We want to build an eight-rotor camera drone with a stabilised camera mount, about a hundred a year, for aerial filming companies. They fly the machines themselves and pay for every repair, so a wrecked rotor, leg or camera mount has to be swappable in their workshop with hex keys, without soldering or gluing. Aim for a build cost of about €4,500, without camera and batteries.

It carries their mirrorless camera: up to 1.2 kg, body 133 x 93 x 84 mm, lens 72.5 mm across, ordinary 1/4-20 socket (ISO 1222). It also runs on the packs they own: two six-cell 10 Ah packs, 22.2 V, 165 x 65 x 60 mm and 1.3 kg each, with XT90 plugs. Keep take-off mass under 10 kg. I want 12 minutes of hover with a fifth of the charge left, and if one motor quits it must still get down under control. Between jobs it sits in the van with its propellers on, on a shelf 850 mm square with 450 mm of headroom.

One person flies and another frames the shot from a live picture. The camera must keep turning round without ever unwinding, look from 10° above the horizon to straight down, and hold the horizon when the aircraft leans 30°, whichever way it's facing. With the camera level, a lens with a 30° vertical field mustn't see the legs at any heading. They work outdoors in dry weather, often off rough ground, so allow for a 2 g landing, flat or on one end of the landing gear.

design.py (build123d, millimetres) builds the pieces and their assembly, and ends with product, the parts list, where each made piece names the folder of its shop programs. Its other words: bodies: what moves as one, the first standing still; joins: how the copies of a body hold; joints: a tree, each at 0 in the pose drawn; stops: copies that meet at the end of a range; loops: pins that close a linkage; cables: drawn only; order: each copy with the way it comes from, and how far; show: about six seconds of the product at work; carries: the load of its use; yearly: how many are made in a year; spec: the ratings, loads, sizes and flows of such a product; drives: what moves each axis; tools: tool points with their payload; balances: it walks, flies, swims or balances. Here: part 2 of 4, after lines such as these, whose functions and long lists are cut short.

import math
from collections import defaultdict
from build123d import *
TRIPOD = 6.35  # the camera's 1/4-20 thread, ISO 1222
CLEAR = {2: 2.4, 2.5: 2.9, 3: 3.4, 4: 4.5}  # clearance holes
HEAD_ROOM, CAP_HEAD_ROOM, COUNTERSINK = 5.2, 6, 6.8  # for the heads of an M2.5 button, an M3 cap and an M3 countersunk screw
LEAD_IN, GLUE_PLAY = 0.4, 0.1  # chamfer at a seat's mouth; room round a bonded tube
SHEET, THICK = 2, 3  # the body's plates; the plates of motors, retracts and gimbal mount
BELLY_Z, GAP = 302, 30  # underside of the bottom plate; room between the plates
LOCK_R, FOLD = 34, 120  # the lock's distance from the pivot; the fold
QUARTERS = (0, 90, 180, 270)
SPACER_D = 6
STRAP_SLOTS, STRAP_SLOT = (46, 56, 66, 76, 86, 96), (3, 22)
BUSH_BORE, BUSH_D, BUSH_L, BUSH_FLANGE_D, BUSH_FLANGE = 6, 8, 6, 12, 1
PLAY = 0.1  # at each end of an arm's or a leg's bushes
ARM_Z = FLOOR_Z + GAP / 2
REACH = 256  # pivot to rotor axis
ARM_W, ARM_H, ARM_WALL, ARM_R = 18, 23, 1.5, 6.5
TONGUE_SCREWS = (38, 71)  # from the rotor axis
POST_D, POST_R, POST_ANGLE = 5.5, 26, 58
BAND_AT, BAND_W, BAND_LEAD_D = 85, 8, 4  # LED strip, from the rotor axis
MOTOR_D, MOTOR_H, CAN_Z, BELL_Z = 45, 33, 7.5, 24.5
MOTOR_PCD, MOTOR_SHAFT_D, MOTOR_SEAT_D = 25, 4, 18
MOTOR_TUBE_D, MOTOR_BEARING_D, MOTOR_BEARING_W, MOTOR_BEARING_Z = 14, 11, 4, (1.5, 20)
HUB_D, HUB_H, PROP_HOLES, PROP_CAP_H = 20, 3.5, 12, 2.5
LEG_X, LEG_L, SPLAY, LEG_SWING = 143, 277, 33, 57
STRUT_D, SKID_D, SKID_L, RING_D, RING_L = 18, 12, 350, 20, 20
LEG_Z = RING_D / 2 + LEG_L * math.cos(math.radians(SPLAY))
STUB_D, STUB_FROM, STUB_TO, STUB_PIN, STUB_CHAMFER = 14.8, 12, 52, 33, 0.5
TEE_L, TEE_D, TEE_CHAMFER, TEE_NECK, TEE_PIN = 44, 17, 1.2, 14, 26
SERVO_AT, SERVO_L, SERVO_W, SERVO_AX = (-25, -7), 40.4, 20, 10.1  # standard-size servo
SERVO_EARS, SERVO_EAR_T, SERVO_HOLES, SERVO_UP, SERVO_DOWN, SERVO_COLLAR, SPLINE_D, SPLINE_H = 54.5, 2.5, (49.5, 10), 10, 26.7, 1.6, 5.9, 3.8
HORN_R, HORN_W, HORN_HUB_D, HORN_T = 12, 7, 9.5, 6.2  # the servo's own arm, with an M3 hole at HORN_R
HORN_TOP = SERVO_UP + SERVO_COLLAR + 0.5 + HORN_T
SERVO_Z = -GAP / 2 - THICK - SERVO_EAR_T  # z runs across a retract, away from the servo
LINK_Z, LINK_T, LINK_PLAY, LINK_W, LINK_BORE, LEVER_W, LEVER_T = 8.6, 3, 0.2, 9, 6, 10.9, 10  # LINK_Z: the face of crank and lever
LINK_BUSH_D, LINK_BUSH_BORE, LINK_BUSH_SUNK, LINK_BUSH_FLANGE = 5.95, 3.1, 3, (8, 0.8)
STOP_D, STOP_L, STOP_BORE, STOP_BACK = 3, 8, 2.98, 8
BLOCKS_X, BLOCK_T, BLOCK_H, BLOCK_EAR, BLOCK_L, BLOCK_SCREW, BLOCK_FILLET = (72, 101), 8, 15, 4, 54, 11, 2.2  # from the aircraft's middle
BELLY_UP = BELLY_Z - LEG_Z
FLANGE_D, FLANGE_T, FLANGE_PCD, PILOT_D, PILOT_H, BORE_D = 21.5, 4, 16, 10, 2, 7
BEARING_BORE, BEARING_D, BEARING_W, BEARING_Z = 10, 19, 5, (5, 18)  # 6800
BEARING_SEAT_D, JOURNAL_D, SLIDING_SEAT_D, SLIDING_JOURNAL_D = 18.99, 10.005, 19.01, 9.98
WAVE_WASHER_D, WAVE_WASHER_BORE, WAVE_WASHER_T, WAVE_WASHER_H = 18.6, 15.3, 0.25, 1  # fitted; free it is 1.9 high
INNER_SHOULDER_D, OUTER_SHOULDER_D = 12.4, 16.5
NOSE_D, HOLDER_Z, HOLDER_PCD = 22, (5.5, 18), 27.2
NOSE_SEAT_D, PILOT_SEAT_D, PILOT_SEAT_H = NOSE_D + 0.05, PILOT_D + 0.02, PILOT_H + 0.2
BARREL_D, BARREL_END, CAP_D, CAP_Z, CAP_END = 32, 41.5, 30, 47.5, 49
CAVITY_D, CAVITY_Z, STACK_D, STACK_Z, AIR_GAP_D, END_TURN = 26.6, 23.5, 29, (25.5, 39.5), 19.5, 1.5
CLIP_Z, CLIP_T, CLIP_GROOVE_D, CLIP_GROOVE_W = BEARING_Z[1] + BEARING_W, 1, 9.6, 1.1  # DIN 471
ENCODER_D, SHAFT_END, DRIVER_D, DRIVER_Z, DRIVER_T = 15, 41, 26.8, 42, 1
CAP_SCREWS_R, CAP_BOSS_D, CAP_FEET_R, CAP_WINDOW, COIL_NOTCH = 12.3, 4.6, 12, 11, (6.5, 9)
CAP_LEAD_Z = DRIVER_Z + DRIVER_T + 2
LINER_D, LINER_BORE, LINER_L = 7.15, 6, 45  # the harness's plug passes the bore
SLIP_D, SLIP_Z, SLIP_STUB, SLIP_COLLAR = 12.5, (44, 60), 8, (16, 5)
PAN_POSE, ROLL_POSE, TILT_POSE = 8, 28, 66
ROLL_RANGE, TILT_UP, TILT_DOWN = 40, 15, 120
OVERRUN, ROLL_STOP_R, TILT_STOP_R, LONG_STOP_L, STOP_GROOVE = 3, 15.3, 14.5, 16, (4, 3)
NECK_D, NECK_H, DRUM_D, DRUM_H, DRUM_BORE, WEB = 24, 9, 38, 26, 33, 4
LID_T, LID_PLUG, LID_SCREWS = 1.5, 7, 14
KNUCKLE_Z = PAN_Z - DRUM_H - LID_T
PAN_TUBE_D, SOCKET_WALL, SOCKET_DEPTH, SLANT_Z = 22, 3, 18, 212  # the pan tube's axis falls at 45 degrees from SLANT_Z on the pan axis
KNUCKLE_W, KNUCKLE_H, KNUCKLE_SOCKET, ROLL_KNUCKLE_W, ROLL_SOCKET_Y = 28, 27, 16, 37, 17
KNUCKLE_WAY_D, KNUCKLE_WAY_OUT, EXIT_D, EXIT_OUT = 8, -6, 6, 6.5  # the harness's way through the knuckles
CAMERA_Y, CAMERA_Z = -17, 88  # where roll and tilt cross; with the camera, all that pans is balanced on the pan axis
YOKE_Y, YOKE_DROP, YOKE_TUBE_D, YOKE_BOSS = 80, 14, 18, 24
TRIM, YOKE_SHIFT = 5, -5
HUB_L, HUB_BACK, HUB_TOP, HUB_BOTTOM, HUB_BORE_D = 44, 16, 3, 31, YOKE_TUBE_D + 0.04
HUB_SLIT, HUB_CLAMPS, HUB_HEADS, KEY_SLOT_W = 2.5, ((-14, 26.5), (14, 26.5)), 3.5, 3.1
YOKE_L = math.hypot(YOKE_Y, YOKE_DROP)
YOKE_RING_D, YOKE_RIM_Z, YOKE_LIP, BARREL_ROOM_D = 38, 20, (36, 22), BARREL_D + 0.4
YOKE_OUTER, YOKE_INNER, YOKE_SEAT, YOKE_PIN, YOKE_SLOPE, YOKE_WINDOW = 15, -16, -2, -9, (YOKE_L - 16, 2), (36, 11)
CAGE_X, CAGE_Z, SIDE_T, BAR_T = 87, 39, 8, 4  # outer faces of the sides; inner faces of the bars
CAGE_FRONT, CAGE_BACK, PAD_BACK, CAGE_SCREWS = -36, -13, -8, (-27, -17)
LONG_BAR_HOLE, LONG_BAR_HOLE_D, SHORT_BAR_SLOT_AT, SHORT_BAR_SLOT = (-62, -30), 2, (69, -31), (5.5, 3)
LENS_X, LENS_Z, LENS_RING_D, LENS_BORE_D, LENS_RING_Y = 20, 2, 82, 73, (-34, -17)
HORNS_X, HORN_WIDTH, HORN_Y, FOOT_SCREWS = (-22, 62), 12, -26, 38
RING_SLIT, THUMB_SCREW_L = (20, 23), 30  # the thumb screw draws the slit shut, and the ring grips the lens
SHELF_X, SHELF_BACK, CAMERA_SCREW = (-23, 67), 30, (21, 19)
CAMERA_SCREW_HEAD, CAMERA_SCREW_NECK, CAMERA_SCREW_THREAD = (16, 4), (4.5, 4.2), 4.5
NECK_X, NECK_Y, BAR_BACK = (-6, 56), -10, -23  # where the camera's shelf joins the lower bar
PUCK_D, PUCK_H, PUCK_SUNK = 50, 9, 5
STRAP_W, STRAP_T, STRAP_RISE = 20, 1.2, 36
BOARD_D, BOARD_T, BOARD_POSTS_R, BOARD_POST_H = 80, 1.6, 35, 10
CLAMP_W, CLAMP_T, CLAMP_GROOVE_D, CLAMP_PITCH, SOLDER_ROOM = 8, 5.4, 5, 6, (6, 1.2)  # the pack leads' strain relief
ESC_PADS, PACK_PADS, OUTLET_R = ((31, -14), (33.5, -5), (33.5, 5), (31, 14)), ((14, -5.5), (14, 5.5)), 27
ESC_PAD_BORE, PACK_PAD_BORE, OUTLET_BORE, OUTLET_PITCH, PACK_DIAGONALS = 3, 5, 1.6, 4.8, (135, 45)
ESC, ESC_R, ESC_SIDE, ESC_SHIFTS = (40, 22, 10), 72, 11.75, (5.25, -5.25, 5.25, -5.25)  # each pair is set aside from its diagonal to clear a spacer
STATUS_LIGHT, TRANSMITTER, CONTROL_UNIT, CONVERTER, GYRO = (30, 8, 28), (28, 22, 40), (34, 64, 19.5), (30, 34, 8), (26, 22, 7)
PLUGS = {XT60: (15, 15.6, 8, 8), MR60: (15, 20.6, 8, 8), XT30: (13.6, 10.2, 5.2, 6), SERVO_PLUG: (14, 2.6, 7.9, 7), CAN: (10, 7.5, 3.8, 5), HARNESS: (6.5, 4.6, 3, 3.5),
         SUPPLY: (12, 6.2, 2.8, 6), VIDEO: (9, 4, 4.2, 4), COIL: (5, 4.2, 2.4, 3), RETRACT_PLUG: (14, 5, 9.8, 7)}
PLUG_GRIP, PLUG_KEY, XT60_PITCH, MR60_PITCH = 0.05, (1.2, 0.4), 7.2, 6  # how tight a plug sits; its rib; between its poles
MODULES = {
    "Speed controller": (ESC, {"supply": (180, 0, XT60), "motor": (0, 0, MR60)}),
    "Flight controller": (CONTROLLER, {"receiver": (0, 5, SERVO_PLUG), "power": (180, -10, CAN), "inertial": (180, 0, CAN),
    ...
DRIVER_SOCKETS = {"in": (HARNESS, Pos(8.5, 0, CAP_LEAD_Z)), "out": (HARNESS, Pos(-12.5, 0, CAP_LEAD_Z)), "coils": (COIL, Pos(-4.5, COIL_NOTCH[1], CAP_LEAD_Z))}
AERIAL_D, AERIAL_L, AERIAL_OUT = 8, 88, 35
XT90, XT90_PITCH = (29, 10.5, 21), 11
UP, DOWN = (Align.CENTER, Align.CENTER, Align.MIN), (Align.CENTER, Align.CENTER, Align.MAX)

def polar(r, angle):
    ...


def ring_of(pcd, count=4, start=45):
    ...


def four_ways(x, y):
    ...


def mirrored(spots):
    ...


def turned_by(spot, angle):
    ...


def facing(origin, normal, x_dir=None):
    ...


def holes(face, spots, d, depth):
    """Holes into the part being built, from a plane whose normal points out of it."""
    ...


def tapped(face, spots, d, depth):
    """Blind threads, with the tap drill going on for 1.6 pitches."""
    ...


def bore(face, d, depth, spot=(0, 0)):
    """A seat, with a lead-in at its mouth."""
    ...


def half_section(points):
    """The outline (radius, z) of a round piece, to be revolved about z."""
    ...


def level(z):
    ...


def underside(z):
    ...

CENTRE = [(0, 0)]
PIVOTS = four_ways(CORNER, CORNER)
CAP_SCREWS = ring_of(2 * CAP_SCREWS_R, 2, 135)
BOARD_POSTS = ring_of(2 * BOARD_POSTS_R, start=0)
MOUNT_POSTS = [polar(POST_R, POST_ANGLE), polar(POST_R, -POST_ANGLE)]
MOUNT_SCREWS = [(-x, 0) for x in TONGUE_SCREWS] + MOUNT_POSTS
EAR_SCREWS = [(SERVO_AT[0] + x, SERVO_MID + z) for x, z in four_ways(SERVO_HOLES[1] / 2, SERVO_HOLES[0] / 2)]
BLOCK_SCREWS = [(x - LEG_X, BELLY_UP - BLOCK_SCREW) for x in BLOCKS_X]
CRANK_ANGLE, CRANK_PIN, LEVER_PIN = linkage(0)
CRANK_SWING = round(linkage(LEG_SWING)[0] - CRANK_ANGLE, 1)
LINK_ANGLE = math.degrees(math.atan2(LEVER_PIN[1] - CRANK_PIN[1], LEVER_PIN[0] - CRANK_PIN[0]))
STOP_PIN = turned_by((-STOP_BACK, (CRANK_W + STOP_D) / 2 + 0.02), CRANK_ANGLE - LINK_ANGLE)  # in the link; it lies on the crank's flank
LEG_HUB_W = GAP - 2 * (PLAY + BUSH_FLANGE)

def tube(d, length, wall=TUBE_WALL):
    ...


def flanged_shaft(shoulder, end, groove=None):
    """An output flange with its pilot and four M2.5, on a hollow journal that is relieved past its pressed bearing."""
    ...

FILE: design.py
def make_drive_shaft():
    return flanged_shaft(BEARING_Z[0], SHAFT_END, CLIP_Z)


def make_idler_shaft():
    return flanged_shaft(HOLDER_Z[0], HOLDER_Z[0] + BEARING_W + 1.5)


def make_board_seat():
    """Bonded in the barrel's mouth. The driver board lies on its ledge, between the bosses for the cap's screws."""
    spigot, r, low = STACK_D / 2 - 0.05, CAP_D / 2, STACK_Z[1] + 0.3
    inner, ledge, under = DRIVER_D / 2 + 0.15, DRIVER_D / 2 - 1.2, DRIVER_Z - 0.8
    with BuildPart() as seat:
        revolve(half_section([(CAVITY_D / 2, low), (spigot - 0.3, low), (spigot, low + 0.3), (spigot, BARREL_END), (r, BARREL_END), (r, CAP_Z), (inner + 0.3, CAP_Z), (inner, CAP_Z - 0.3),
                              (inner, DRIVER_Z), (ledge, DRIVER_Z), (ledge, under), (CAVITY_D / 2, under)]))
        with BuildSketch(level(under)):
            with Locations(*CAP_SCREWS):
                Circle(CAP_BOSS_D / 2)
        extrude(amount=CAP_Z - under)
        holes(level(CAP_Z), CAP_SCREWS, 1.8, CAP_Z - under)  # pilots for 2.2 tapping screws
        with Locations((r, 0, DRIVER_Z + DRIVER_T)):
            Box(8, CAP_WINDOW, CAP_Z, align=UP, mode=Mode.SUBTRACT)  # for the harness's plug
    return seat.part


def make_drive_cap():
    """Its feet hold the driver board down."""
    with BuildPart() as cap:
        with BuildSketch(level(CAP_Z)):
            Circle(CAP_D / 2)
        extrude(amount=CAP_END - CAP_Z)
        chamfer(cap.edges().sort_by(Axis.Z)[-1], 0.5)
        with BuildSketch(level(CAP_Z)):
            with PolarLocations(CAP_FEET_R, 2, 30):
                Circle(1.2)
        extrude(amount=DRIVER_Z + DRIVER_T - CAP_Z)
        holes(level(CAP_END), CAP_SCREWS, CLEAR[2], CAP_END - CAP_Z)
    return cap.part


def make_pan_cap():
    collar, high = SLIP_COLLAR
    with BuildPart() as cap:
        add(make_drive_cap())
        with Locations((0, 0, CAP_END)):
            Cylinder(collar / 2, high, align=UP)
        bore(level(CAP_END + high), SLIP_D + 2 * GLUE_PLAY, CAP_END + high - CAP_Z)
    return cap.part


def make_torque_stator():
    bore, (low, high) = AIR_GAP_D / 2 + 0.2, STACK_Z
    coil = CAVITY_D / 2 - 0.5
    with BuildPart() as stator:
        revolve(half_section([(bore, low), (bore + 0.5, low - END_TURN), (coil, low - END_TURN), (coil, low), (STACK_D / 2, low), (STACK_D / 2, high), (coil, high), (coil, high + END_TURN), (bore + 0.5, high + END_TURN), (bore, high)]))
    return stator.part


def make_torque_rotor():
    r, bore, hub, foot = AIR_GAP_D / 2 - 0.2, BEARING_BORE / 2 + 0.015, INNER_SHOULDER_D / 2, CLIP_Z + CLIP_T
    with BuildPart() as rotor:
        revolve(half_section([(bore, foot), (hub, foot), (hub, STACK_Z[0]), (r, STACK_Z[0]), (r, STACK_Z[1]), (bore, STACK_Z[1])]))
    return rotor.part


def ring(bore, d, width):
    with BuildPart() as part:
        Cylinder(d / 2, width, align=UP)
        holes(level(width), CENTRE, bore, width)
    return part.part


def make_circlip():
    inner = CLIP_GROOVE_D / 2
    with BuildPart() as clip:
        with BuildSketch():
            with Locations((0, 0.36)):
                Circle(inner + 1.44)
            with Locations((-2.7, -0.6 * inner), (2.7, -0.6 * inner)):
                Rectangle(3, inner + 3.3, align=(Align.CENTER, Align.MAX))
            Circle(inner + 3.3, mode=Mode.INTERSECT)
            Circle(inner, mode=Mode.SUBTRACT)
            Rectangle(2.4, 3 * inner, align=(Align.CENTER, Align.MAX), mode=Mode.SUBTRACT)
            with Locations((-2.7, -6), (2.7, -6)):
                Circle(0.75, mode=Mode.SUBTRACT)
        extrude(amount=CLIP_T)
    return clip.part


def make_wave_washer():
    wave = (WAVE_WASHER_H - WAVE_WASHER_T) / 2
    rims = [Edge.make_spline([(*polar(d / 2, a), wave + wave * math.cos(math.radians(3 * a))) for a in range(0, 360, 10)], periodic=True) for d in (WAVE_WASHER_BORE, WAVE_WASHER_D)]
    with BuildPart() as washer:
        extrude(Face.make_surface_from_curves(*rims), amount=WAVE_WASHER_T, dir=(0, 0, 1))
    return washer.part


def make_driver_board():
    """In its drive's frame. The coils' lead comes up through a notch, and all three plugs go in from the +x side."""
    top = DRIVER_Z + DRIVER_T
    with BuildPart() as board:
        with BuildSketch(level(DRIVER_Z)):
            Circle(DRIVER_D / 2)
            Circle(BORE_D / 2, mode=Mode.SUBTRACT)
            with Locations(*CAP_SCREWS):
                Circle(CAP_BOSS_D / 2 + 0.2, mode=Mode.SUBTRACT)
            with Locations(Vector(COIL_NOTCH) * 1.12):
                Circle(2.8, mode=Mode.SUBTRACT)
        extrude(amount=DRIVER_T)
        with Locations((0, -6, DRIVER_Z)):
            Box(4, 3, 0.6, align=DOWN)  # the encoder's reader
        with Locations((-3, -9, top), (3, -9, top)):
            Box(5, 5, 0.9, align=UP)
        for kind, at in DRIVER_SOCKETS.values():
            _, width, _, depth = PLUGS[kind]
            with Locations(at * Pos(-0.6, 0, top - CAP_LEAD_Z)):
                Box(depth + 0.6, width + 1, 2 * (CAP_LEAD_Z - top) + 0.3, align=(Align.MIN, Align.CENTER, Align.MIN))
            with Locations(at):
                add(make_plug(kind, grip=0), mode=Mode.SUBTRACT)
    return board.part


def make_slip_ring_capsule():
    low, high = SLIP_Z
    with BuildPart() as capsule:
        with Locations((0, 0, low)):
            Cylinder(SLIP_D / 2, high - low, align=UP)
        chamfer(capsule.edges().filter_by(GeomType.CIRCLE), 0.5)
        holes(underside(low), CENTRE, LINER_BORE + 0.3, high - low - 2)
    return capsule.part


def make_slip_ring_rotor():
    """Its stub is pushed into the shaft's soft liner, which turns it."""
    low, high = SLIP_Z[0] - SLIP_STUB, SLIP_Z[1] - 2.1
    with BuildPart() as rotor:
        with Locations((0, 0, low)):
            Cylinder(LINER_BORE / 2 + 0.05, high - low, align=UP)
        chamfer(rotor.edges().sort_by(Axis.Z)[0], LEAD_IN)
    return rotor.part


# ---------------------------------------------------------------- gimbal links

def flange_seat(face, depth, screws=ring_of(FLANGE_PCD)):
    """What a drive's output flange is screwed to: the pilot's recess, the screws and the cable way."""
    bore(face, PILOT_SEAT_D, PILOT_SEAT_H)
    holes(face, CENTRE, BORE_D, depth)
    holes(face, screws, CLEAR[2.5], depth)


def stop_groove(face, r, start, sweep):
    """For a stop pin that swings from the angle start through sweep."""
    width, depth = STOP_GROOVE
    play = math.degrees((width - STOP_D) / 2 / r)
    with BuildSketch(mode=Mode.PRIVATE) as groove:
        with BuildLine(mode=Mode.PRIVATE) as swing:
            CenterArc((0, 0), r, start + play, sweep - 2 * play)
        SlotArc(swing.wire(), width)
    extrude(face * groove.sketch, amount=depth, dir=-face.z_dir, mode=Mode.SUBTRACT)


STOP_OUT = HOLDER_Z[0] + STOP_GROOVE[1] - 0.5  # how far a long stop pin stands out
HUB_SCREWS = ring_of(FLANGE_PCD, start=180)[:3]  # those of the roll flange's four that the cross tube leaves in reach
LID_SCREW_Z = LID_PLUG / 2 - DRUM_H


def make_pan_column():
    neck, drum, room = NECK_D / 2, DRUM_D / 2, DRUM_BORE / 2
    with BuildPart() as column:
        revolve(half_section([(0, 0), (neck, 0), (neck, -NECK_H), (drum - 0.6, -NECK_H), (drum, -NECK_H - 0.6), (drum, -DRUM_H), (room + 0.3, -DRUM_H), (room, 0.3 - DRUM_H), (room, -NECK_H - 2),
                              (neck - 1.4, -NECK_H - 2), (neck - 1.4, -WEB), (0, -WEB)]))
        flange_seat(level(0), WEB)
        for a in QUARTERS:
            holes(facing((*polar(drum, a), LID_SCREW_Z), (*polar(1, a), 0)), CENTRE, CLEAR[2.5], 4)
    return column.part


def make_column_lid():
    """Its underside, which the knuckle lies on, is z = 0."""
    plug, top, pilot = DRUM_BORE / 2 - 0.025, LID_T + LID_PLUG, PILOT_D / 2 - 0.01
    with BuildPart() as lid:
        revolve(half_section([(BORE_D / 2, -PILOT_H), (pilot - 0.3, -PILOT_H), (pilot, 0.3 - PILOT_H), (pilot, 0), (DRUM_D / 2 - 0.5, 0), (DRUM_D / 2, 0.5), (DRUM_D / 2, LID_T), (plug, LID_T),
                              (plug, top - 0.4), (plug - 0.4, top), (BORE_D / 2, top)]))
        holes(level(top), four_ways(LID_SCREWS / 2, LID_SCREWS / 2), CLEAR[2.5], top)
        holes(level(top), four_ways(LID_SCREWS / 2, LID_SCREWS / 2), HEAD_ROOM, top - WEB)
        for a in QUARTERS:
            tapped(facing((*polar(plug, a), LID_T + LID_PLUG / 2), (*polar(1, a), 0)), CENTRE, 2.5, 6.3)
    return lid.part


SLANT = math.sqrt(0.5)
SOCKET_R = PAN_TUBE_D / 2 + SOCKET_WALL
ROLL_FACE_Y = CAMERA_Y + YOKE_Y + HUB_BACK  # the roll drive's output face
# (y, z) of the pan tube's two ends, each in its own knuckle
UPPER_SOCKET = (KNUCKLE_SOCKET, SLANT_Z - KNUCKLE_Z - KNUCKLE_SOCKET)
LOWER_SOCKET = (ROLL_SOCKET_Y, SLANT_Z - CAMERA_Z - ROLL_FACE_Y - ROLL_SOCKET_Y)
PAN_TUBE_L = (ROLL_FACE_Y + ROLL_SOCKET_Y - KNUCKLE_SOCKET) / SLANT


def on_slant(start, along, out=0):
    """(y, z) at a distance down the pan tube's axis, and out from it upward."""
    return start[0] + (along + out) * SLANT, start[1] + (out - along) * SLANT


def make_pan_knuckle():
    half, meet = KNUCKLE_W / 2, on_slant(UPPER_SOCKET, 0, KNUCKLE_WAY_OUT)
    upper, lower = on_slant(UPPER_SOCKET, SOCKET_DEPTH, SOCKET_R), on_slant(UPPER_SOCKET, SOCKET_DEPTH, -SOCKET_R)
    with BuildPart() as knuckle:
        with BuildSketch(Plane.YZ.offset(-half)) as side:
            Polygon((-half, 0), (-half, -KNUCKLE_H), (sum(lower) + KNUCKLE_H, -KNUCKLE_H), lower, upper, (sum(upper), 0), align=None)
            fillet([v for v in side.vertices() if abs(v.Y + KNUCKLE_H) < 0.1 and v.X > -half + 0.1], 5.5)
        extrude(amount=KNUCKLE_W)
        mouth = facing((0, *on_slant(UPPER_SOCKET, SOCKET_DEPTH)), (0, SLANT, -SLANT), (1, 0, 0))
        bore(mouth, PAN_TUBE_D + GLUE_PLAY, SOCKET_DEPTH)
        holes(mouth, [(0, -KNUCKLE_WAY_OUT)], KNUCKLE_WAY_D, SOCKET_DEPTH + meet[0] / SLANT + 2)
        bore(level(0), PILOT_SEAT_D, PILOT_SEAT_H)
        holes(level(0), CENTRE, KNUCKLE_WAY_D, 2 - sum(meet))
        tapped(level(0), four_ways(LID_SCREWS / 2, LID_SCREWS / 2), 2.5, 5)
        holes(facing((half, *on_slant(UPPER_SOCKET, SOCKET_DEPTH / 2)), (1, 0, 0)), CENTRE, 2.5, KNUCKLE_W)
    return knuckle.part


def make_roll_knuckle():
    """The roll axis is y, with the drive's output face at y = 0."""
    half, (front, rear) = ROLL_KNUCKLE_W / 2, HOLDER_Z
    top, nose, heel = on_slant(LOWER_SOCKET, -SOCKET_DEPTH, SOCKET_R), on_slant(LOWER_SOCKET, -SOCKET_DEPTH, -SOCKET_R), on_slant(LOWER_SOCKET, 4, SOCKET_R)
    with BuildPart() as knuckle:
        with BuildSketch(Plane.YZ.offset(-half)) as side:
            Polygon((front, -half), (rear, -half), (rear, heel[1] - heel[0] + rear), heel, top, nose, (front, sum(nose) - front), align=None)
            fillet([v for v in side.vertices() if 0 < v.Y < nose[1] - 1 and v.X < rear + 0.1], 5.5)
        extrude(amount=ROLL_KNUCKLE_W)
        with BuildSketch(Plane.XZ.offset(-rear)):
            Rectangle(ROLL_KNUCKLE_W, half, align=(Align.CENTER, Align.MAX))
            Circle(half, mode=Mode.SUBTRACT)
        extrude(amount=rear - front, mode=Mode.SUBTRACT)
        seat = facing((0, rear, 0), (0, 1, 0), (1, 0, 0))
        bore(seat, NOSE_SEAT_D, rear - front)
        holes(seat, ring_of(HOLDER_PCD), CLEAR[2], rear - front)
        holes(seat, [(0, ROLL_STOP_R)], STOP_BORE, rear - front)
        mouth = facing((0, *on_slant(LOWER_SOCKET, -SOCKET_DEPTH)), (0, -SLANT, SLANT), (1, 0, 0))
        bore(mouth, PAN_TUBE_D + GLUE_PLAY, SOCKET_DEPTH)
        holes(mouth, [(0, EXIT_OUT)], EXIT_D, SOCKET_DEPTH + 5)  # the harness comes out here
        holes(facing((half, *on_slant(LOWER_SOCKET, -SOCKET_DEPTH / 2)), (1, 0, 0)), CENTRE, 3, ROLL_KNUCKLE_W)
    return knuckle.part


def make_pan_tube():
    with BuildPart() as part:
        add(tube(PAN_TUBE_D, PAN_TUBE_L))
        for z, d in ((SOCKET_DEPTH / 2, 2.5), (PAN_TUBE_L - SOCKET_DEPTH / 2, 3)):
            holes(facing((PAN_TUBE_D / 2, 0, z), (1, 0, 0)), CENTRE, CLEAR[d], PAN_TUBE_D)
    return part.part


def make_roll_hub():
    """In the roll drive's frame: its output face is z = 0, and the tube lies toward +y, in a slit clamp."""
    depth, middle, swing = HUB_BACK + YOKE_BOSS / 2, (HUB_TOP + HUB_BOTTOM) / 2, ROLL_RANGE + OVERRUN
    with BuildPart() as hub:
        with BuildSketch(level(-depth)):
            with Locations((0, middle)):
                RectangleRounded(HUB_L, HUB_BOTTOM - HUB_TOP, 3)
        extrude(amount=depth)
        with BuildSketch(level(-WEB)) as web:
            Circle(YOKE_BOSS / 2)
            with Locations((0, middle)):
                RectangleRounded(HUB_L, HUB_BOTTOM - HUB_TOP, 3)
            fillet([v for v in web.vertices() if abs(v.X) < YOKE_BOSS / 2], 5.5)
        extrude(amount=WEB)
        flange_seat(level(0), WEB, HUB_SCREWS)
        stop_groove(level(0), ROLL_STOP_R, 90 - swing, 2 * swing)
        bore(facing((HUB_L / 2, YOKE_DROP, -HUB_BACK), (1, 0, 0)), HUB_BORE_D, HUB_L)
        tapped(underside(HUB_SLIT / 2 - HUB_BACK), mirrored(HUB_CLAMPS), 3, 7.5)
        holes(underside(-depth), mirrored(HUB_CLAMPS), CLEAR[3], depth - HUB_BACK)
        holes(underside(-depth), mirrored(HUB_CLAMPS), CAP_HEAD_ROOM, HUB_HEADS)
        holes(underside(-depth), [(0, -YOKE_DROP)], 3, depth - HUB_BACK)  # a screw's tip keys the tube by its slot
        with Locations((0, HUB_BOTTOM, -HUB_BACK)):
            Box(HUB_L, 2 * (HUB_BOTTOM - YOKE_DROP), HUB_SLIT, mode=Mode.SUBTRACT)
    return hub.part


YOKE_HALF = CAGE_X + YOKE_SEAT


def make_yoke_tube():
    with BuildPart() as part:
        add(tube(YOKE_TUBE_D, 2 * YOKE_HALF))
        r, square = YOKE_TUBE_D / 2, (YOKE_Y / YOKE_L, YOKE_DROP / YOKE_L)  # x is down, y is aft
        for s in (-1, 1):
            holes(facing((r * square[0], -r * square[1], YOKE_HALF + s * (CAGE_X + YOKE_PIN)), (square[0], -square[1], 0)), CENTRE, CLEAR[2.5], YOKE_TUBE_D)
        with BuildSketch(Plane.XZ):
            with Locations((0, YOKE_HALF - YOKE_SHIFT)):
                SlotCenterToCenter(2 * TRIM, KEY_SLOT_W, rotation=90)
        extrude(amount=r, mode=Mode.SUBTRACT)
    return part.part


def yoke_arm(rim_d):
    """In the tilt drive's frame: z points outward, and the cross tube lies on +x."""
    end = YOKE_L + YOKE_BOSS / 2
    with BuildPart() as arm:
        with BuildSketch(level(HOLDER_Z[0])) as flat:
            Circle(YOKE_RING_D / 2)
            with Locations((YOKE_L / 2, 0)):
                SlotCenterToCenter(YOKE_L, YOKE_BOSS)
            fillet([v for v in flat.vertices() if 5 < v.X < YOKE_RING_D / 2], 20)
            with Locations((YOKE_L / 2 + 3, 0)):
                SlotOverall(*YOKE_WINDOW, mode=Mode.SUBTRACT)
        extrude(amount=YOKE_OUTER - HOLDER_Z[0])
        with Locations((0, 0, YOKE_OUTER)):
            Cylinder(rim_d / 2, YOKE_RIM_Z - YOKE_OUTER, align=UP)
        with Locations((YOKE_L, 0, YOKE_INNER)):
            Cylinder(YOKE_BOSS / 2, HOLDER_Z[0] - YOKE_INNER, align=UP)
        with BuildSketch(Plane.XZ):
            Polygon((YOKE_SLOPE[0], YOKE_OUTER), (end, YOKE_SLOPE[1]), (end, YOKE_OUTER), align=None)
        extrude(amount=YOKE_BOSS, both=True, mode=Mode.SUBTRACT)
        bore(underside(YOKE_INNER), YOKE_TUBE_D + GLUE_PLAY, YOKE_SEAT - YOKE_INNER, (YOKE_L, 0))
        holes(facing((YOKE_L, YOKE_BOSS / 2, YOKE_PIN), (0, 1, 0)), CENTRE, 2.5, YOKE_BOSS)
    return arm.part


def make_drive_yoke_arm():
    lip, top = YOKE_LIP
    with BuildPart() as arm:
        add(yoke_arm(YOKE_RING_D))
        with Locations((0, 0, YOKE_RIM_Z)):
            Cylinder(lip / 2, top - YOKE_RIM_Z, align=UP)
        holes(level(top), CENTRE, BARREL_ROOM_D, top - HOLDER_Z[1])
        bore(level(HOLDER_Z[1]), NOSE_SEAT_D, HOLDER_Z[1])
        holes(level(HOLDER_Z[1]), ring_of(HOLDER_PCD), CLEAR[2], HOLDER_Z[1])
    return arm.part


def make_idler_yoke_arm():
    """The bearing's outer ring floats in its seat."""
    inner, pin = underside(HOLDER_Z[0]), math.degrees(math.atan2(YOKE_DROP, YOKE_Y)) - 90  # with the camera level
    with BuildPart() as arm:
        add(yoke_arm(CAP_D))
        bore(inner, SLIDING_SEAT_D, BEARING_W + 0.5)
        holes(inner, CENTRE, OUTER_SHOULDER_D, BEARING_W + 4)
        stop_groove(inner, TILT_STOP_R, -pin - TILT_DOWN - OVERRUN, TILT_UP + TILT_DOWN + 2 * OVERRUN)
    return arm.part


def make_cage_side():
    """In a drive's frame: the outer face is z = 0, and the lens looks along +x."""
    with BuildPart() as side:
        with BuildSketch(level(-SIDE_T)) as flat:
            Polygon((-CAGE_FRONT, -CAGE_Z), (-CAGE_FRONT, CAGE_Z), (-CAGE_BACK, CAGE_Z), (-14, 8), (-14, -8), (-CAGE_BACK, -CAGE_Z), align=None)
            fillet([v for v in flat.vertices() if v.X < 0], 12)
            with Locations((23, 0)):
                RectangleRounded(16, 2 * CAGE_Z - 24, 5, mode=Mode.SUBTRACT)
        extrude(amount=SIDE_T)
        flange_seat(level(0), SIDE_T)
        holes(level(0), [(0, TILT_STOP_R)], STOP_BORE, SIDE_T)
        holes(underside(-SIDE_T), ring_of(FLANGE_PCD), HEAD_ROOM, SIDE_T - WEB)
        for s in (-1, 1):
            tapped(facing((0, s * CAGE_Z, -SIDE_T / 2), (0, s, 0), (1, 0, 0)), [(-y, 0) for y in CAGE_SCREWS], 2.5, 5)
    return side.part


def end_screws(side):
    return [(side * (CAGE_X - SIDE_T / 2), y) for y in CAGE_SCREWS]


def trim_slots(*sides):
    """Cuts the slot for each side's two screws into the bar being built."""
    with BuildSketch(mode=Mode.PRIVATE) as slots:
        with Locations(*[(side * (CAGE_X - SIDE_T / 2), sum(CAGE_SCREWS) / 2) for side in sides]):
            SlotCenterToCenter(CAGE_SCREWS[1] - CAGE_SCREWS[0] + 2 * TRIM, CLEAR[2.5], rotation=90)
    extrude(slots.sketch, amount=BAR_T, mode=Mode.SUBTRACT)


def top_bar(side, outline, eye, eye_d):
    """A bar from one side of the cage to the lens ring, in the cage's x and y, with a raised and slotted pad over the side."""
    outer, inner = side * CAGE_X, side * (CAGE_X - SIDE_T)
    with BuildPart() as bar:
        with BuildSketch() as flat:
            Polygon((outer, CAGE_FRONT), *outline, (inner, CAGE_BACK), (inner, PAD_BACK), (outer, PAD_BACK), align=None)
            fillet([v for v in flat.vertices() if abs(v.X) < abs(inner) - 1 or abs(v.Y - CAGE_BACK) < 0.1], 3.5)
        extrude(amount=BAR_T, dir=(0, 0, 1))
        with Locations(((outer + inner) / 2, (CAGE_FRONT + PAD_BACK) / 2, BAR_T)):
            Box(SIDE_T, PAD_BACK - CAGE_FRONT, 1, align=UP)
            Box(HEAD_ROOM, PAD_BACK - CAGE_FRONT, 1, align=UP, mode=Mode.SUBTRACT)
        trim_slots(side)
        holes(level(BAR_T), [eye], eye_d, BAR_T)
    return bar.part


def make_long_bar():
    x = HORNS_X[0] + HORN_WIDTH / 2
    with BuildPart() as bar:
        add(top_bar(-1, [(x, CAGE_FRONT), (x, -20), (-60, -22)], (HORNS_X[0], HORN_Y), CLEAR[4]))
        holes(level(BAR_T), [LONG_BAR_HOLE], LONG_BAR_HOLE_D, BAR_T)
    return bar.part


def make_short_bar():
    x = HORNS_X[1] - HORN_WIDTH / 2 - 2
    with BuildPart() as bar:
        add(top_bar(1, [(x, CAGE_FRONT), (x, -21), (71, BAR_BACK)], (HORNS_X[1], HORN_Y), CLEAR[2.5]))
        with BuildSketch():
            with Locations(SHORT_BAR_SLOT_AT):
                SlotOverall(*SHORT_BAR_SLOT)
        extrude(amount=BAR_T, mode=Mode.SUBTRACT)
    return bar.part


FOOT_HOLES = [(LENS_X + s * FOOT_SCREWS / 2, HORN_Y) for s in (-1, 1)]


def make_cage_base():
    inner = CAGE_X - SIDE_T
    with BuildPart() as base:
        with BuildSketch() as flat:
            Polygon((-CAGE_X, CAGE_FRONT), (CAGE_X, CAGE_FRONT), (CAGE_X, PAD_BACK), (inner, PAD_BACK), (inner - 10, BAR_BACK), (NECK_X[1], BAR_BACK), (NECK_X[1], NECK_Y), (SHELF_X[1], NECK_Y + 6),
                    (SHELF_X[1], SHELF_BACK), (SHELF_X[0], SHELF_BACK), (SHELF_X[0], NECK_Y + 4), (NECK_X[0], NECK_Y), (NECK_X[0], BAR_BACK), (14 - inner, BAR_BACK), (-inner, PAD_BACK), (-CAGE_X, PAD_BACK), align=None)
            fillet([v for v in flat.vertices() if abs(v.X) < inner - 1], 4.5)
        extrude(amount=BAR_T)
        trim_slots(-1, 1)
        holes(level(BAR_T), FOOT_HOLES, CLEAR[2.5], BAR_T)
        holes(level(BAR_T), [CAMERA_SCREW], TRIPOD, BAR_T)  # tapped, so that the camera's screw is captive
        holes(level(BAR_T), [(CAMERA_SCREW[0] - 14, CAMERA_SCREW[1] + 4)], CLEAR[2.5], BAR_T)
    return base.part


def make_lens_ring():
    """Drawn flat: x as in the cage, y up, and z toward the lens."""
    thick, (low, high), left = LENS_RING_Y[1] - LENS_RING_Y[0], RING_SLIT, HORNS_X[0] - HORN_WIDTH / 2
    with BuildPart() as ring_:
        with BuildSketch() as flat:
            with Locations((LENS_X, LENS_Z)):
                Circle(LENS_RING_D / 2)
            with Locations(*[(x, LENS_Z + 4) for x in HORNS_X]):
                Rectangle(HORN_WIDTH, CAGE_Z - LENS_Z - 4, align=(Align.CENTER, Align.MIN))
            with Locations((left, low)):
                Rectangle(LENS_X - left, 12, align=(Align.MIN, Align.MIN))  # ties the horn to the ring above the slit
            with Locations((LENS_X, -CAGE_Z)):
                Rectangle(FOOT_SCREWS + 10, 14, align=(Align.CENTER, Align.MIN))
            on_rim = [v for v in flat.vertices() if abs(math.hypot(v.X - LENS_X, v.Y - LENS_Z) - LENS_RING_D / 2) < 0.01 and abs(v.X - LENS_X) > 20 and abs(v.Y - LENS_Z) > 1]
            fillet(on_rim + [v for v in flat.vertices() if math.dist((v.X, v.Y), (left + HORN_WIDTH, low + 12)) < 0.01], 3.2)
            with Locations((LENS_X, LENS_Z)):
                Circle(LENS_BORE_D / 2, mode=Mode.SUBTRACT)
            with Locations((left, low)):
                Rectangle(LENS_X - left, high - low, align=(Align.MIN, Align.MIN), mode=Mode.SUBTRACT)
        extrude(amount=thick)
        z = LENS_RING_Y[1] - HORN_Y
        holes(facing((HORNS_X[0], CAGE_Z, z), (0, 1, 0)), CENTRE, CLEAR[4], CAGE_Z - high)
        tapped(facing((HORNS_X[0], low, z), (0, 1, 0)), CENTRE, 4, 10)
        tapped(facing((HORNS_X[1], CAGE_Z, z), (0, 1, 0)), CENTRE, 2.5, 5)
        for x, _ in FOOT_HOLES:
            tapped(facing((x, -CAGE_Z, z), (0, -1, 0)), CENTRE, 2.5, 5)
    return ring_.part


def make_thumb_screw():
    with BuildPart() as screw:
        revolve(half_section([(0, -THUMB_SCREW_L), (1.6, -THUMB_SCREW_L), (2, 0.4 - THUMB_SCREW_L), (2, 0), (4, 0), (4, 6), (7.6, 6), (8, 6.4), (8, 9.1), (7.6, 9.5), (5.8, 9.5), (5.4, 8.7), (0, 8.7)]))
    return screw.part


def make_camera_screw():
    """Its thread starts at z = 0. Screwed on through the shelf, it turns freely on its neck and draws the camera down."""
    r, (head, high), (neck, long) = TRIPOD / 2, CAMERA_SCREW_HEAD, CAMERA_SCREW_NECK
    with BuildPart() as screw:
        revolve(half_section([(0, -CAMERA_SCREW_THREAD), (r - 0.6, -CAMERA_SCREW_THREAD), (r, 0.6 - CAMERA_SCREW_THREAD), (r, 0), (neck / 2, 0), (neck / 2, long), (head / 2, long), (head / 2, long + high), (0, long + high)]))
        with Locations((0, 0, long + high)):
            Box(head, 1.6, 3, mode=Mode.SUBTRACT)  # a coin's slot
    return screw.part

# ---------------------------------------------------------------- electrics

def make_distribution_board():
    with BuildPart() as board:
        Cylinder(BOARD_D / 2, BOARD_T, align=UP)
        holes(level(BOARD_T), BOARD_POSTS, 3.2, BOARD_T)
        holes(level(BOARD_T), [turned_by(pad, a + 45) for a in QUARTERS for pad in ESC_PADS], ESC_PAD_BORE, BOARD_T)
        holes(level(BOARD_T), [turned_by(pad, a) for a in PACK_DIAGONALS for pad in PACK_PADS], PACK_PAD_BORE, BOARD_T)
        holes(level(BOARD_T), [turned_by((OUTLET_R, s * OUTLET_PITCH / 2), a) for a in QUARTERS for s in (-1, 1)], OUTLET_BORE, BOARD_T)
    return board.part


def make_lead_clamp(saddle=False):
    """A jaw that squeezes the four pack leads; z = 0 is their middle. The lower jaw, the saddle, clears the board's solder joints."""
    with BuildPart() as jaw:
        with BuildSketch():
            with BuildLine(mode=Mode.PRIVATE) as middle:
                CenterArc((0, 0), BOARD_POSTS_R, 0, 180)
            SlotArc(middle.wire(), CLAMP_W)
        extrude(amount=CLAMP_T)
        holes(level(CLAMP_T), BOARD_POSTS[:3], CLEAR[3], CLAMP_T)
        for a in PACK_DIAGONALS:
            holes(facing((*polar(BOARD_D / 2, a), 0), (*polar(1, a), 0), (*polar(1, a + 90), 0)), ring_of(CLAMP_PITCH, 2, 0), CLAMP_GROOVE_D, 2 * CLAMP_W)
            if saddle:
                with Locations(*[Rot(0, 0, a + math.degrees(math.atan2(across, out))) * Pos(BOARD_POSTS_R, 0, CLAMP_T) for out, across in ESC_PADS]):
                    Box(2 * CLAMP_W, *SOLDER_ROOM, align=DOWN, mode=Mode.SUBTRACT)
    return jaw.part


def make_lead_saddle():
    return make_lead_clamp(saddle=True)


def socket_at(module, name):
    """The plug that a unit's socket takes, and the socket's floor; x points out of it."""
    (length, width, height), sockets = MODULES[module]
    angle, offset, kind = sockets[name]
    return kind, Rot(0, 0, angle) * Pos((width if angle % 180 else length) / 2 - PLUGS[kind][3], offset, height / 2)


def make_plug(kind, grip=PLUG_GRIP):
    """Its nose is x = 0. A rib keys it."""
    length, width, height, _ = PLUGS[kind]
    with BuildPart() as plug:
        Box(length, width + grip, height + grip, align=(Align.MIN, Align.CENTER, Align.CENTER))
        with Locations((0, 0, height / 2)):
            Box(length, *PLUG_KEY, align=(Align.MIN, Align.CENTER, Align.MIN))
    return plug.part


def make_module(module):
    """A cased unit standing on z = 0, with its keyed sockets."""
    (length, width, height), sockets = MODULES[module]
    with BuildPart() as case:
        with BuildSketch():
            RectangleRounded(length, width, 2)
        extrude(amount=height)
        chamfer(case.edges().group_by(Axis.Z)[-1], 0.8)
        for name in sockets:
            kind, at = socket_at(module, name)
            with Locations(at):
                add(make_plug(kind, grip=0), mode=Mode.SUBTRACT)
    return case.part


def make_speed_controller():
    with BuildPart() as esc:
        add(make_module("Speed controller"))
        with Locations(*[(0, y, ESC[2]) for y in range(-6, 7, 4)]):
            Box(ESC[0] - 20, 1.6, 3, mode=Mode.SUBTRACT)  # its heat sink
    return esc.part


def make_transmitter():
    with BuildPart() as case:
        add(make_module("Video transmitter"))
        with Locations(*[(x, TRANSMITTER[1] / 2, TRANSMITTER[2] / 2) for x in range(-8, 9, 4)]):
            Box(2, 8, TRANSMITTER[2] - 8, mode=Mode.SUBTRACT)
    return case.part


def make_aerial():
    """Its SMA plug starts at the origin and runs along -x to the elbow."""
    with BuildPart() as aerial:
        with Locations(facing((0, 0, 0), (-1, 0, 0)).location):
            Cylinder(4.5, 12, align=UP)
            Cylinder(3.5, AERIAL_OUT, align=UP)
        with Locations((-AERIAL_OUT, 0, 5)):
            Cylinder(AERIAL_D / 2, AERIAL_L, align=DOWN)
        fillet(aerial.edges().sort_by(Axis.Z)[0], 2.5)
    return aerial.part


def make_puck():
    r = PUCK_D / 2
    with BuildPart() as puck:
        with BuildSketch(Plane.XZ):
            with BuildLine():
                Polyline((0, PUCK_H), (0, 0), (r, 0), (r, PUCK_H - 3.5))
                TangentArc((r, PUCK_H - 3.5), (r - 3, PUCK_H - 0.6), tangent=(0, 1))
                Line((r - 3, PUCK_H - 0.6), (0, PUCK_H))
            make_face()
        revolve()
    return puck.part


def make_strap():
    """z = 0 is the deck."""
    x = STRAP_SLOTS[-1]
    with BuildPart() as strap:
        with BuildSketch(Plane.XZ):
            for grow, mode in ((STRAP_T, Mode.ADD), (0, Mode.SUBTRACT)):
                side = x - STRAP_SLOT[0] / 2 + 0.05 + grow
                top = 20 + 2 * grow
                with BuildLine():
                    Polyline((side, 8), (side, -SHEET - grow), (-side, -SHEET - grow), (-side, 8))
                    TangentArc((side, 8), (x - 12, top), tangent=(0, 1))
                    TangentArc((-side, 8), (12 - x, top), tangent=(0, 1))
                    ThreePointArc((x - 12, top), (0, STRAP_RISE + 2 * (grow - STRAP_T)), (12 - x, top))
                make_face(mode=mode)
        extrude(amount=STRAP_W / 2, both=True)
        with Locations((20, 0, STRAP_RISE - 1.6)):
            Box(14, STRAP_W + 5, 4.5)  # its buckle
    return strap.part


def make_xt90():
    """The leads enter at x = 0. As on every XT90, plus lies at the square side (+z) and minus at the keyed one."""
    length, width, height = XT90
    with BuildPart() as plug:
        with BuildSketch(Plane.YZ) as face:
            Rectangle(width, height)
            chamfer(face.vertices().group_by(Axis.Y)[0], 2.5)  # the key
        extrude(amount=length)
        holes(facing((length, 0, 0), (1, 0, 0), (0, 1, 0)), [(0, -XT90_PITCH / 2), (0, XT90_PITCH / 2)], 6, 10)
    return plug.part


def make_hdmi_plug():
    with BuildPart() as plug:
        revolve(half_section([(0, 0), (2, 0), (2.6, -6), (0, -6)]))
        with Locations((0, 0, -6)):
            Box(11, 7, 15, align=DOWN)
        with Locations((0, 0, -21)):
            Box(6.4, 2.8, 5, align=DOWN)
    return plug.part


# ---------------------------------------------------------------- standard parts

def screw(d, length, head_d, head_h, key, button=False):
    r = head_d / 2
    crown = [(r, 0.15 * head_h), (0.9 * r, 0.42 * head_h), (0.7 * r, 0.76 * head_h), (0.42 * r, head_h)] if button else [(r, 0.9 * head_h), (0.91 * r, head_h)]
    with BuildPart() as part:
        revolve(half_section([(0, -length), (0.38 * d, -length), (d / 2, 0.12 * d - length), (d / 2, 0), (r, 0), *crown, (0, head_h)]))
        with BuildSketch(level(head_h)):
            RegularPolygon(key / 2, 6, major_radius=False)
        extrude(amount=-0.58 * head_h, mode=Mode.SUBTRACT)
    return part.part


def button_m3(length):
    return screw(3, length, 5.7, 1.65, 2, button=True)


def make_countersunk_screw():
    with BuildPart() as part:
        revolve(half_section([(0, -8), (1.2, -8), (1.5, -7.7), (1.5, -1.86), (3.36, 0), (0, 0)]))
        with BuildSketch():
            RegularPolygon(1, 6, major_radius=False)
        extrude(amount=-1.1, mode=Mode.SUBTRACT)
    return part.part


def tapping_screw(d, length, head_d, head_h):
    r = head_d / 2
    with BuildPart() as part:
        revolve(half_section([(0, -length), (0.1 * d, -length), (d / 2, 0.8 * d - length), (d / 2, 0), (r, 0), (r, 0.58 * head_h), (0.66 * r, head_h), (0, head_h)]))
        with Locations((0, 0, head_h)):
            Box(d, d / 4, head_h, mode=Mode.SUBTRACT)
            Box(d / 4, d, head_h, mode=Mode.SUBTRACT)
    return part.part


def make_dowel(length):
    with BuildPart() as pin:
        Cylinder(STOP_D / 2, length, align=UP)
        chamfer(pin.edges().filter_by(GeomType.CIRCLE), 0.3)
    return pin.part


def make_spacer():
    return ring(3, SPACER_D, GAP)


def make_grommet(hole, bore_d, flange, thick):
    """For a body plate, whose upper face is z = 0."""
    with BuildPart() as grommet:
        with Locations((0, 0, thick / 2), (0, 0, -SHEET - thick / 2)):
            Cylinder(flange / 2, thick)
        fillet(grommet.edges().filter_by(GeomType.CIRCLE), 0.4 * thick)
        Cylinder(hole / 2, SHEET, align=DOWN)
        holes(level(thick), CENTRE, bore_d, SHEET + 2 * thick)
    return grommet.part


def make_flanged_bush():
    r, low = BUSH_D / 2, BUSH_FLANGE - BUSH_L
    with BuildPart() as bush:
        revolve(half_section([(BUSH_BORE / 2, low), (r - 0.3, low), (r, low + 0.5), (r, 0), (BUSH_FLANGE_D / 2, 0), (BUSH_FLANGE_D / 2, BUSH_FLANGE), (BUSH_BORE / 2 + 0.3, BUSH_FLANGE), (BUSH_BORE / 2, BUSH_FLANGE - 0.3)]))
    return bush.part


# ---------------------------------------------------------------- where each copy stands, and the order of assembly

PLACES, BODIES, JOINS, JOINTS, DRIVES, LOOPS, STOPS, CABLES = defaultdict(list), defaultdict(list, frame=[]), [], [], [], [], [], []
PLUGGED, BOARDS, FLIP = {}, {}, Rot(180, 0, 0)
X, Y, Z = (1, 0, 0), (0, 1, 0), (0, 0, 1)
BACK_X, BACK_Y, BACK_Z = (-1, 0, 0), (0, -1, 0), (0, 0, -1)


def point(at, *spot):
    return [round(v, 3) for v in (at * Pos(*spot or (0, 0, 0))).position]


def way(at, direction=Z):
    return [round(v, 6) for v in (at * Pos(*direction)).position - at.position]


def copy(piece, body, at):
    PLACES[piece].append(at)
    BODIES[body].append(name := f"{piece}-{len(PLACES[piece])}")
    return name


def put(names, at=Pos(), direction=Z, travel=40):
    return {"put": [names] if isinstance(names, str) else names, "from": way(at, direction), "travel": travel}


def fit(steps, piece, body, at, direction=Z, travel=40, **joins):
    """Adds one copy and its step; glue=other or press=other joins it to that copy."""
    name = copy(piece, body, at)
    steps.append(put(name, at, direction, travel))
    JOINS.extend([name, other, kind] for kind, other in joins.items())
    return name


def fit_all(steps, piece, body, at, spots=CENTRE, direction=Z, travel=22):
    names = [copy(piece, body, at * Pos(*spot)) for spot in spots]
    steps.append(put(names, at, direction, travel))
    return names


def plug_in(steps, name, socket, body, kind, at):
    PLUGGED[name, socket] = body, at * Pos(PLUGS[kind][0], 0, 0)  # where its lead leaves it
    fit(steps, kind, body, at, X, PLUGS[kind][3] + 0.5, press=name)  # a friction lock that a hand undoes


def fit_module(steps, piece, body, at, taped_to, *used, direction=Z):
    """Tapes a cased unit in place, and plugs in the leads that are named (all, if none is)."""
    name = fit(steps, piece, body, at, direction, glue=taped_to)  # double-sided foam tape, which comes off again
    for socket in used or MODULES[piece][1]:
        kind, seat = socket_at(piece, socket)
        plug_in(steps, name, socket, body, kind, at * seat)


def fit_group(steps, name, inner, at=Pos(), direction=Z, travel=40):
    steps += [{"group": name, "steps": inner}, put("@" + name, at, direction, travel)]


def from_below(at, z=0):
    """For screws that go in upward at height z; their spots keep x and mirror y."""
    return at * Pos(0, 0, z) * FLIP


def hinge(name, on, moves, at, axis=Z, **more):
    JOINTS.append({"name": name, "type": "hinge", "on": on, "moves": moves, "at": point(at), "axis": way(at, axis), **more})


M3_6, M3_8, M3_10, M25_8, M2_16 = "Screw M3x6, thread lock", "Screw M3x8, thread lock", "Screw M3x10, thread lock", "Screw M2.5x8, thread lock", "Screw M2x16, thread lock"
M3_12, M3_16, M4_8, DOG = "Screw M3x12, thread lock", "Screw M3x16, thread lock", "Screw M4x8, thread lock", "Dog screw M3x6, thread lock"
CAP_M3_10, CAP_M3_16 = "Cap screw M3x10, thread lock", "Cap screw M3x16, thread lock"
HOME = Pos()
ARMS = dict(zip(("rear right", "rear left", "front left", "front right"), (Pos(*pivot, ARM_Z) * Rot(0, 0, a + 45) for a, pivot in zip(QUARTERS, PIVOTS))))
HANDS = (1, -1, 1, -1)  # of the upper rotors; 1 turns anticlockwise from above
ROTORS = [f"{corner} {deck} rotor" for corner in ARMS for deck in ("upper", "lower")]
RETRACTS = {"right": Pos(LEG_X, 0, LEG_Z) * Plane.XZ.location, "left": Rot(0, 0, 180) * Pos(LEG_X, 0, LEG_Z) * Plane.XZ.location}  # x out, y up, z away from the servo
PAN = Rot(0, 0, PAN_POSE)
CROSSING = PAN * Pos(0, CAMERA_Y, CAMERA_Z)
ROLL = CROSSING * Rot(0, -ROLL_POSE, 0)
YOKE = ROLL * Pos(YOKE_SHIFT, 0, 0)
TILT = YOKE * Rot(TILT_POSE, 0, 0)
AFT = facing((0, YOKE_Y + HUB_BACK, 0), Y, X).location
YOKE_ENDS = [YOKE * facing((s * CAGE_X, 0, 0), (s, 0, 0), (0, YOKE_Y, -YOKE_DROP)).location for s in (-1, 1)]
CAGE_ENDS = [TILT * facing((s * CAGE_X, 0, 0), (s, 0, 0), BACK_Y).location for s in (-1, 1)]


def motor_mount(corner, deck, at, hand):
    """A motor on its plate; at is the motor's foot. Gives the steps, and the place of its bell."""
    arm, rotor, steps = f"{corner} arm", f"{corner} {deck} rotor", []
    fit(steps, "Motor plate", arm, at * Pos(0, 0, -THICK))
    bell = Pos(at.position) * (HOME if deck == "upper" else FLIP)
    fixed = [copy("Motor base", arm, at), copy("Motor stator", arm, at)] + [copy("Motor bearing", arm, at * Pos(0, 0, z)) for z in MOTOR_BEARING_Z]
    turning = [copy("Motor can", rotor, bell), copy("Motor bell", rotor, bell)]
    steps.append(put(fixed + turning, at))
    fit_all(steps, M3_8, arm, from_below(at, -THICK), ring_of(MOTOR_PCD))
    hinge(rotor, arm, rotor, Pos(at.position), (0, 0, hand))
    DRIVES.append({"joint": rotor, "by": [fixed[1], turning[0]], "rated": 0.6, "peak": 0.72, "speed": 8880 * 6, "brake": False})
    return steps, bell


def propeller(steps, rotor, bell, upper, hand):
    seat = bell * Pos(0, 0, MOTOR_H)
    name = f"Propeller {15 if upper else 16}x5 {'CCW' if hand > 0 else 'CW'}"
    fit(steps, name, rotor, seat if upper else seat * Pos(0, 0, HUB_H) * FLIP, Z if upper else BACK_Z, 20)
    fit(steps, "Propeller cap", rotor, seat * Pos(0, 0, HUB_H), travel=10)
    fit_all(steps, M3_10, rotor, seat * Pos(0, 0, HUB_H + PROP_CAP_H), ring_of(PROP_HOLES, 2, 0))


def build_arm(corner, at, hand, last):
    """One arm with its two motors. The propellers' steps go on last."""
    body, steps, half = f"{corner} arm", [], GAP / 2 - PLAY
    tube_ = fit(steps, "Arm", body, at)
    fit(steps, "Root cuff", body, at, BACK_X, 90, glue=tube_)
    fit(steps, "Lock sleeve", body, at * Pos(LOCK_R, 0, -GAP / 2), glue=tube_)
    for side in (HOME, FLIP):
        fit(steps, "Flanged bush", body, at * side * Pos(0, 0, half - BUSH_FLANGE), travel=12, glue=tube_)
    fit(steps, "LED band", body, at * Pos(REACH - BAND_AT, 0, 0), X, 70, glue=tube_)
    tip = at * Pos(REACH, 0, 0)
    for x in TONGUE_SCREWS:
        fit(steps, "Motor post", body, tip * Pos(-x, 0, -ARM_H / 2), glue=tube_)
    for deck, side, turn in (("upper", HOME, hand), ("lower", FLIP, -hand)):
        foot = tip * side * Pos(0, 0, ARM_H / 2 + THICK)
        inner, bell = motor_mount(corner, deck, foot, turn)
        fit_group(steps, f"{corner} {deck} motor", inner, foot)
        if deck == "upper":
            posts = fit_all(steps, "Motor post", body, tip * Pos(0, 0, -ARM_H / 2), MOUNT_POSTS, BACK_Z)
        fit_all(steps, M3_8, body, foot, MOUNT_SCREWS)
        propeller(last, f"{corner} {deck} rotor", bell, deck == "upper", turn)
    if corner.startswith("rear"):
        bar = fit(steps, "Light bar", body, tip * Pos(MOUNT_POSTS[0][0] + POST_D / 2, 0, 4), X, glue=posts[0])  # taped to the posts
        JOINS.append([bar, posts[1], "glue"])
    return steps


def build_retract(side, at):
    """One leg with its drive."""
    leg, crank, link, steps, inner = f"{side} leg", f"{side} crank", f"{side} link", [], []
    far, near = from_below(at, -GAP / 2 - THICK), at * Pos(0, 0, GAP / 2 + THICK)
    fit(steps, "Servo plate", "frame", at * Pos(0, 0, -GAP / 2 - THICK))
    for x in BLOCKS_X:
        fit(steps, "Retract block", "frame", at * Pos(x - LEG_X, BELLY_UP, 0) * Rot(0, 90, 0), Y)
    fit(steps, "Pivot pin", "frame", at * Pos(0, 0, -GAP / 2))
    fit_all(steps, M3_8, "frame", far, mirrored(BLOCK_SCREWS + CENTRE))
    shaft, axle = at * Pos(*SERVO_AT, SERVO_Z), at * Pos(*SERVO_AT, 0) * Rot(0, 0, CRANK_ANGLE)
    servo = [copy("Servo case", "frame", shaft * Rot(0, 0, -90)), copy("Servo arm", crank, shaft * Rot(0, 0, CRANK_ANGLE))]
    steps.append(put(servo, at, BACK_Z))
    fit_all(steps, "Spacer", "frame", at * Pos(0, 0, -GAP / 2), EAR_SCREWS)
    fit_all(steps, M3_10, "frame", far * Pos(0, 0, SERVO_EAR_T), mirrored(EAR_SCREWS))
    fit_all(steps, DOG, crank, axle * Pos(HORN_R, 0, SERVO_Z + HORN_TOP))
    knee = fit(steps, "Crank", crank, axle)

    down = at * Rot(0, 0, SPLAY - 90)  # x runs down the strut
    socket = fit(inner, "Leg socket", leg, down)
    for turn in (HOME, FLIP):
        fit(inner, "Flanged bush", leg, at * turn * Pos(0, 0, LEG_HUB_W / 2), travel=12, press=socket)
    strut_at = down * facing((STUB_FROM, 0, 0), X, Y).location
    strut = fit(inner, "Strut", leg, strut_at, travel=45, glue=socket)
    fit_all(inner, M3_8, leg, down * Pos(STUB_PIN, 0, STRUT_D / 2))
    foot, skid_steps = down * facing((LEG_L, 0, 0), BACK_X, BACK_Y).location, []
    tee = fit(skid_steps, "Tee", leg, foot)
    along = down * Pos(LEG_L, 0, 0)
    skid = fit(skid_steps, "Skid", leg, along * Pos(0, 0, -SKID_L / 2), travel=SKID_L, glue=tee)
    for turn in (HOME, FLIP):
        fit(skid_steps, "Skid ring", leg, along * turn * Pos(0, 0, SKID_L / 2 - RING_L), press=skid)  # rubber, pushed on by hand
    fit_group(inner, f"{side} skid", skid_steps, down, X, 45)
    JOINS.append([tee, strut, "glue"])
    fit_all(inner, M3_8, leg, down * Pos(LEG_L - TEE_PIN, 0, STRUT_D / 2))
    fit_group(steps, f"{side} undercarriage", inner, at)
    link_at, link_steps = at * Pos(*CRANK_PIN, LINK_Z + LINK_PLAY) * Rot(0, 0, LINK_ANGLE), []
    bar = fit(link_steps, "Retract link", link, link_at)
    stop = fit(link_steps, "Stop pin", link, link_at * Pos(*STOP_PIN, LINK_T - STOP_L), BACK_Z, press=bar)
    fit_group(steps, f"{side} toggle", link_steps, at, travel=15)
    lever_seat, crank_seat = at * Pos(*LEVER_PIN, LINK_Z), at * Pos(*CRANK_PIN, LINK_Z)
    for seat, body in ((lever_seat, leg), (crank_seat, crank)):
        fit(steps, "Link bush", body, seat * Pos(0, 0, -LINK_BUSH_SUNK), travel=10)
        fit_all(steps, M3_12, body, seat * Pos(0, 0, LINK_T + 2 * LINK_PLAY + LINK_BUSH_FLANGE[1]))
    cheek = []
    fit(cheek, "Crank plate", "frame", at * Pos(0, 0, GAP / 2))
    fit(cheek, "Crank pin", "frame", at * Pos(*SERVO_AT, GAP / 2), BACK_Z)
    fit_all(cheek, M4_8, "frame", near, [SERVO_AT])
    fit_group(steps, f"{side} cheek", cheek, at)
    fit_all(steps, M3_8, "frame", near, BLOCK_SCREWS + EAR_SCREWS + CENTRE)

    hinge(f"{side} retract", "frame", crank, shaft, range=[0, CRANK_SWING])
    hinge(f"{side} link", crank, link, crank_seat)
    hinge(f"{side} leg", "frame", leg, at)
    LOOPS.append({"between": [link, leg], "at": point(lever_seat), "axis": way(at)})
    STOPS.append({"joint": f"{side} retract", "at": 0, "between": [stop, knee]})
    STOPS.append({"joint": f"{side} retract", "at": CRANK_SWING, "between": [socket, knee]})
    DRIVES.append({"joint": f"{side} retract", "by": servo, "rated": 0.7, "peak": 2, "speed": 30, "brake": False})  # the radio slows the stroke to under 4 s
    return steps


def bearing(on, moves, fixed, turning, z):
    return [copy("Bearing outer ring", on, fixed * Pos(0, 0, z)), copy("Bearing inner ring", moves, turning * Pos(0, 0, z))]


def drive_module(axis, on, moves, fixed, turning, speed, **span):
    """A gimbal drive, built aside as far as its board. fixed and turning: the places of its housing and of its shaft."""
    steps, spindle = [], []
    housing = fit(steps, "Tilt drive housing" if axis == "tilt" else "Drive housing", on, fixed)
    front, rear = (bearing(on, moves, fixed, turning, z) for z in BEARING_Z)
    steps.append(put(rear, fixed))
    fit(steps, "Wave washer", on, fixed * Pos(0, 0, BEARING_Z[0] + BEARING_W), BACK_Z, 15)
    shaft = fit(spindle, "Drive shaft", moves, turning)
    spindle.append(put(front, fixed))
    fit_group(steps, f"{axis} spindle", spindle, fixed, BACK_Z, 50)
    JOINS.extend([[rear[0], housing, "press"], [front[1], shaft, "press"], [rear[1], shaft, "glue"]])  # each is pressed by its tight ring; the glue is retaining compound
    fit(steps, "Circlip", moves, turning * Pos(0, 0, CLIP_Z), travel=25, snap=shaft)
    stator = fit(steps, "Gimbal motor stator", on, fixed, glue=housing)
    rotor = fit(steps, "Gimbal motor rotor", moves, turning, glue=shaft)
    fit(steps, "Encoder ring", moves, turning * Pos(0, 0, STACK_Z[1]), travel=10, glue=shaft)
    fit(steps, "Cable liner", moves, turning * Pos(0, 0, -SIDE_T if axis == "tilt" else -WEB), BACK_Z, 50, press=shaft)  # soft sleeves are pushed in by hand
    fit(steps, "Board seat", on, fixed, travel=10, glue=housing)
    board = fit(steps, "Driver board", on, fixed, travel=10)
    plug_in(steps, board, "coils", on, *driver_socket(fixed, "coils"))
    hinge(axis, on, moves, fixed, **span)
    DRIVES.append({"joint": axis, "by": [stator, rotor], "rated": 0.1, "peak": 0.3, "speed": speed, "brake": False})
    BOARDS[axis] = board
    return steps


def driver_socket(fixed, name):
    kind, at = DRIVER_SOCKETS[name]
    return kind, fixed * at


def close_drive(steps, axis, body, fixed, *sockets):
    """Once the harness is threaded: its plugs, then the cap."""
    for name in sockets:
        plug_in(steps, BOARDS[axis], name, body, *driver_socket(fixed, name))
    if axis == "pan":
        inner = []
        cap = fit(inner, "Pan cap", body, fixed)
        slip = [copy("Slip ring capsule", body, fixed), copy("Slip ring rotor", "pan arm", fixed)]
        inner.append(put(slip, fixed))
        fit_group(steps, "slip ring", inner, fixed, travel=20)
        JOINS.extend([[slip[0], cap, "glue"], [slip[1], f"Cable liner-{len(PLACES['Cable liner'])}", "press"]])  # it is changed together with its cap
    else:
        fit(steps, "Drive cap", body, fixed, travel=10)
    fit_all(steps, "Small tapping screw", body, fixed * Pos(0, 0, CAP_END), CAP_SCREWS)
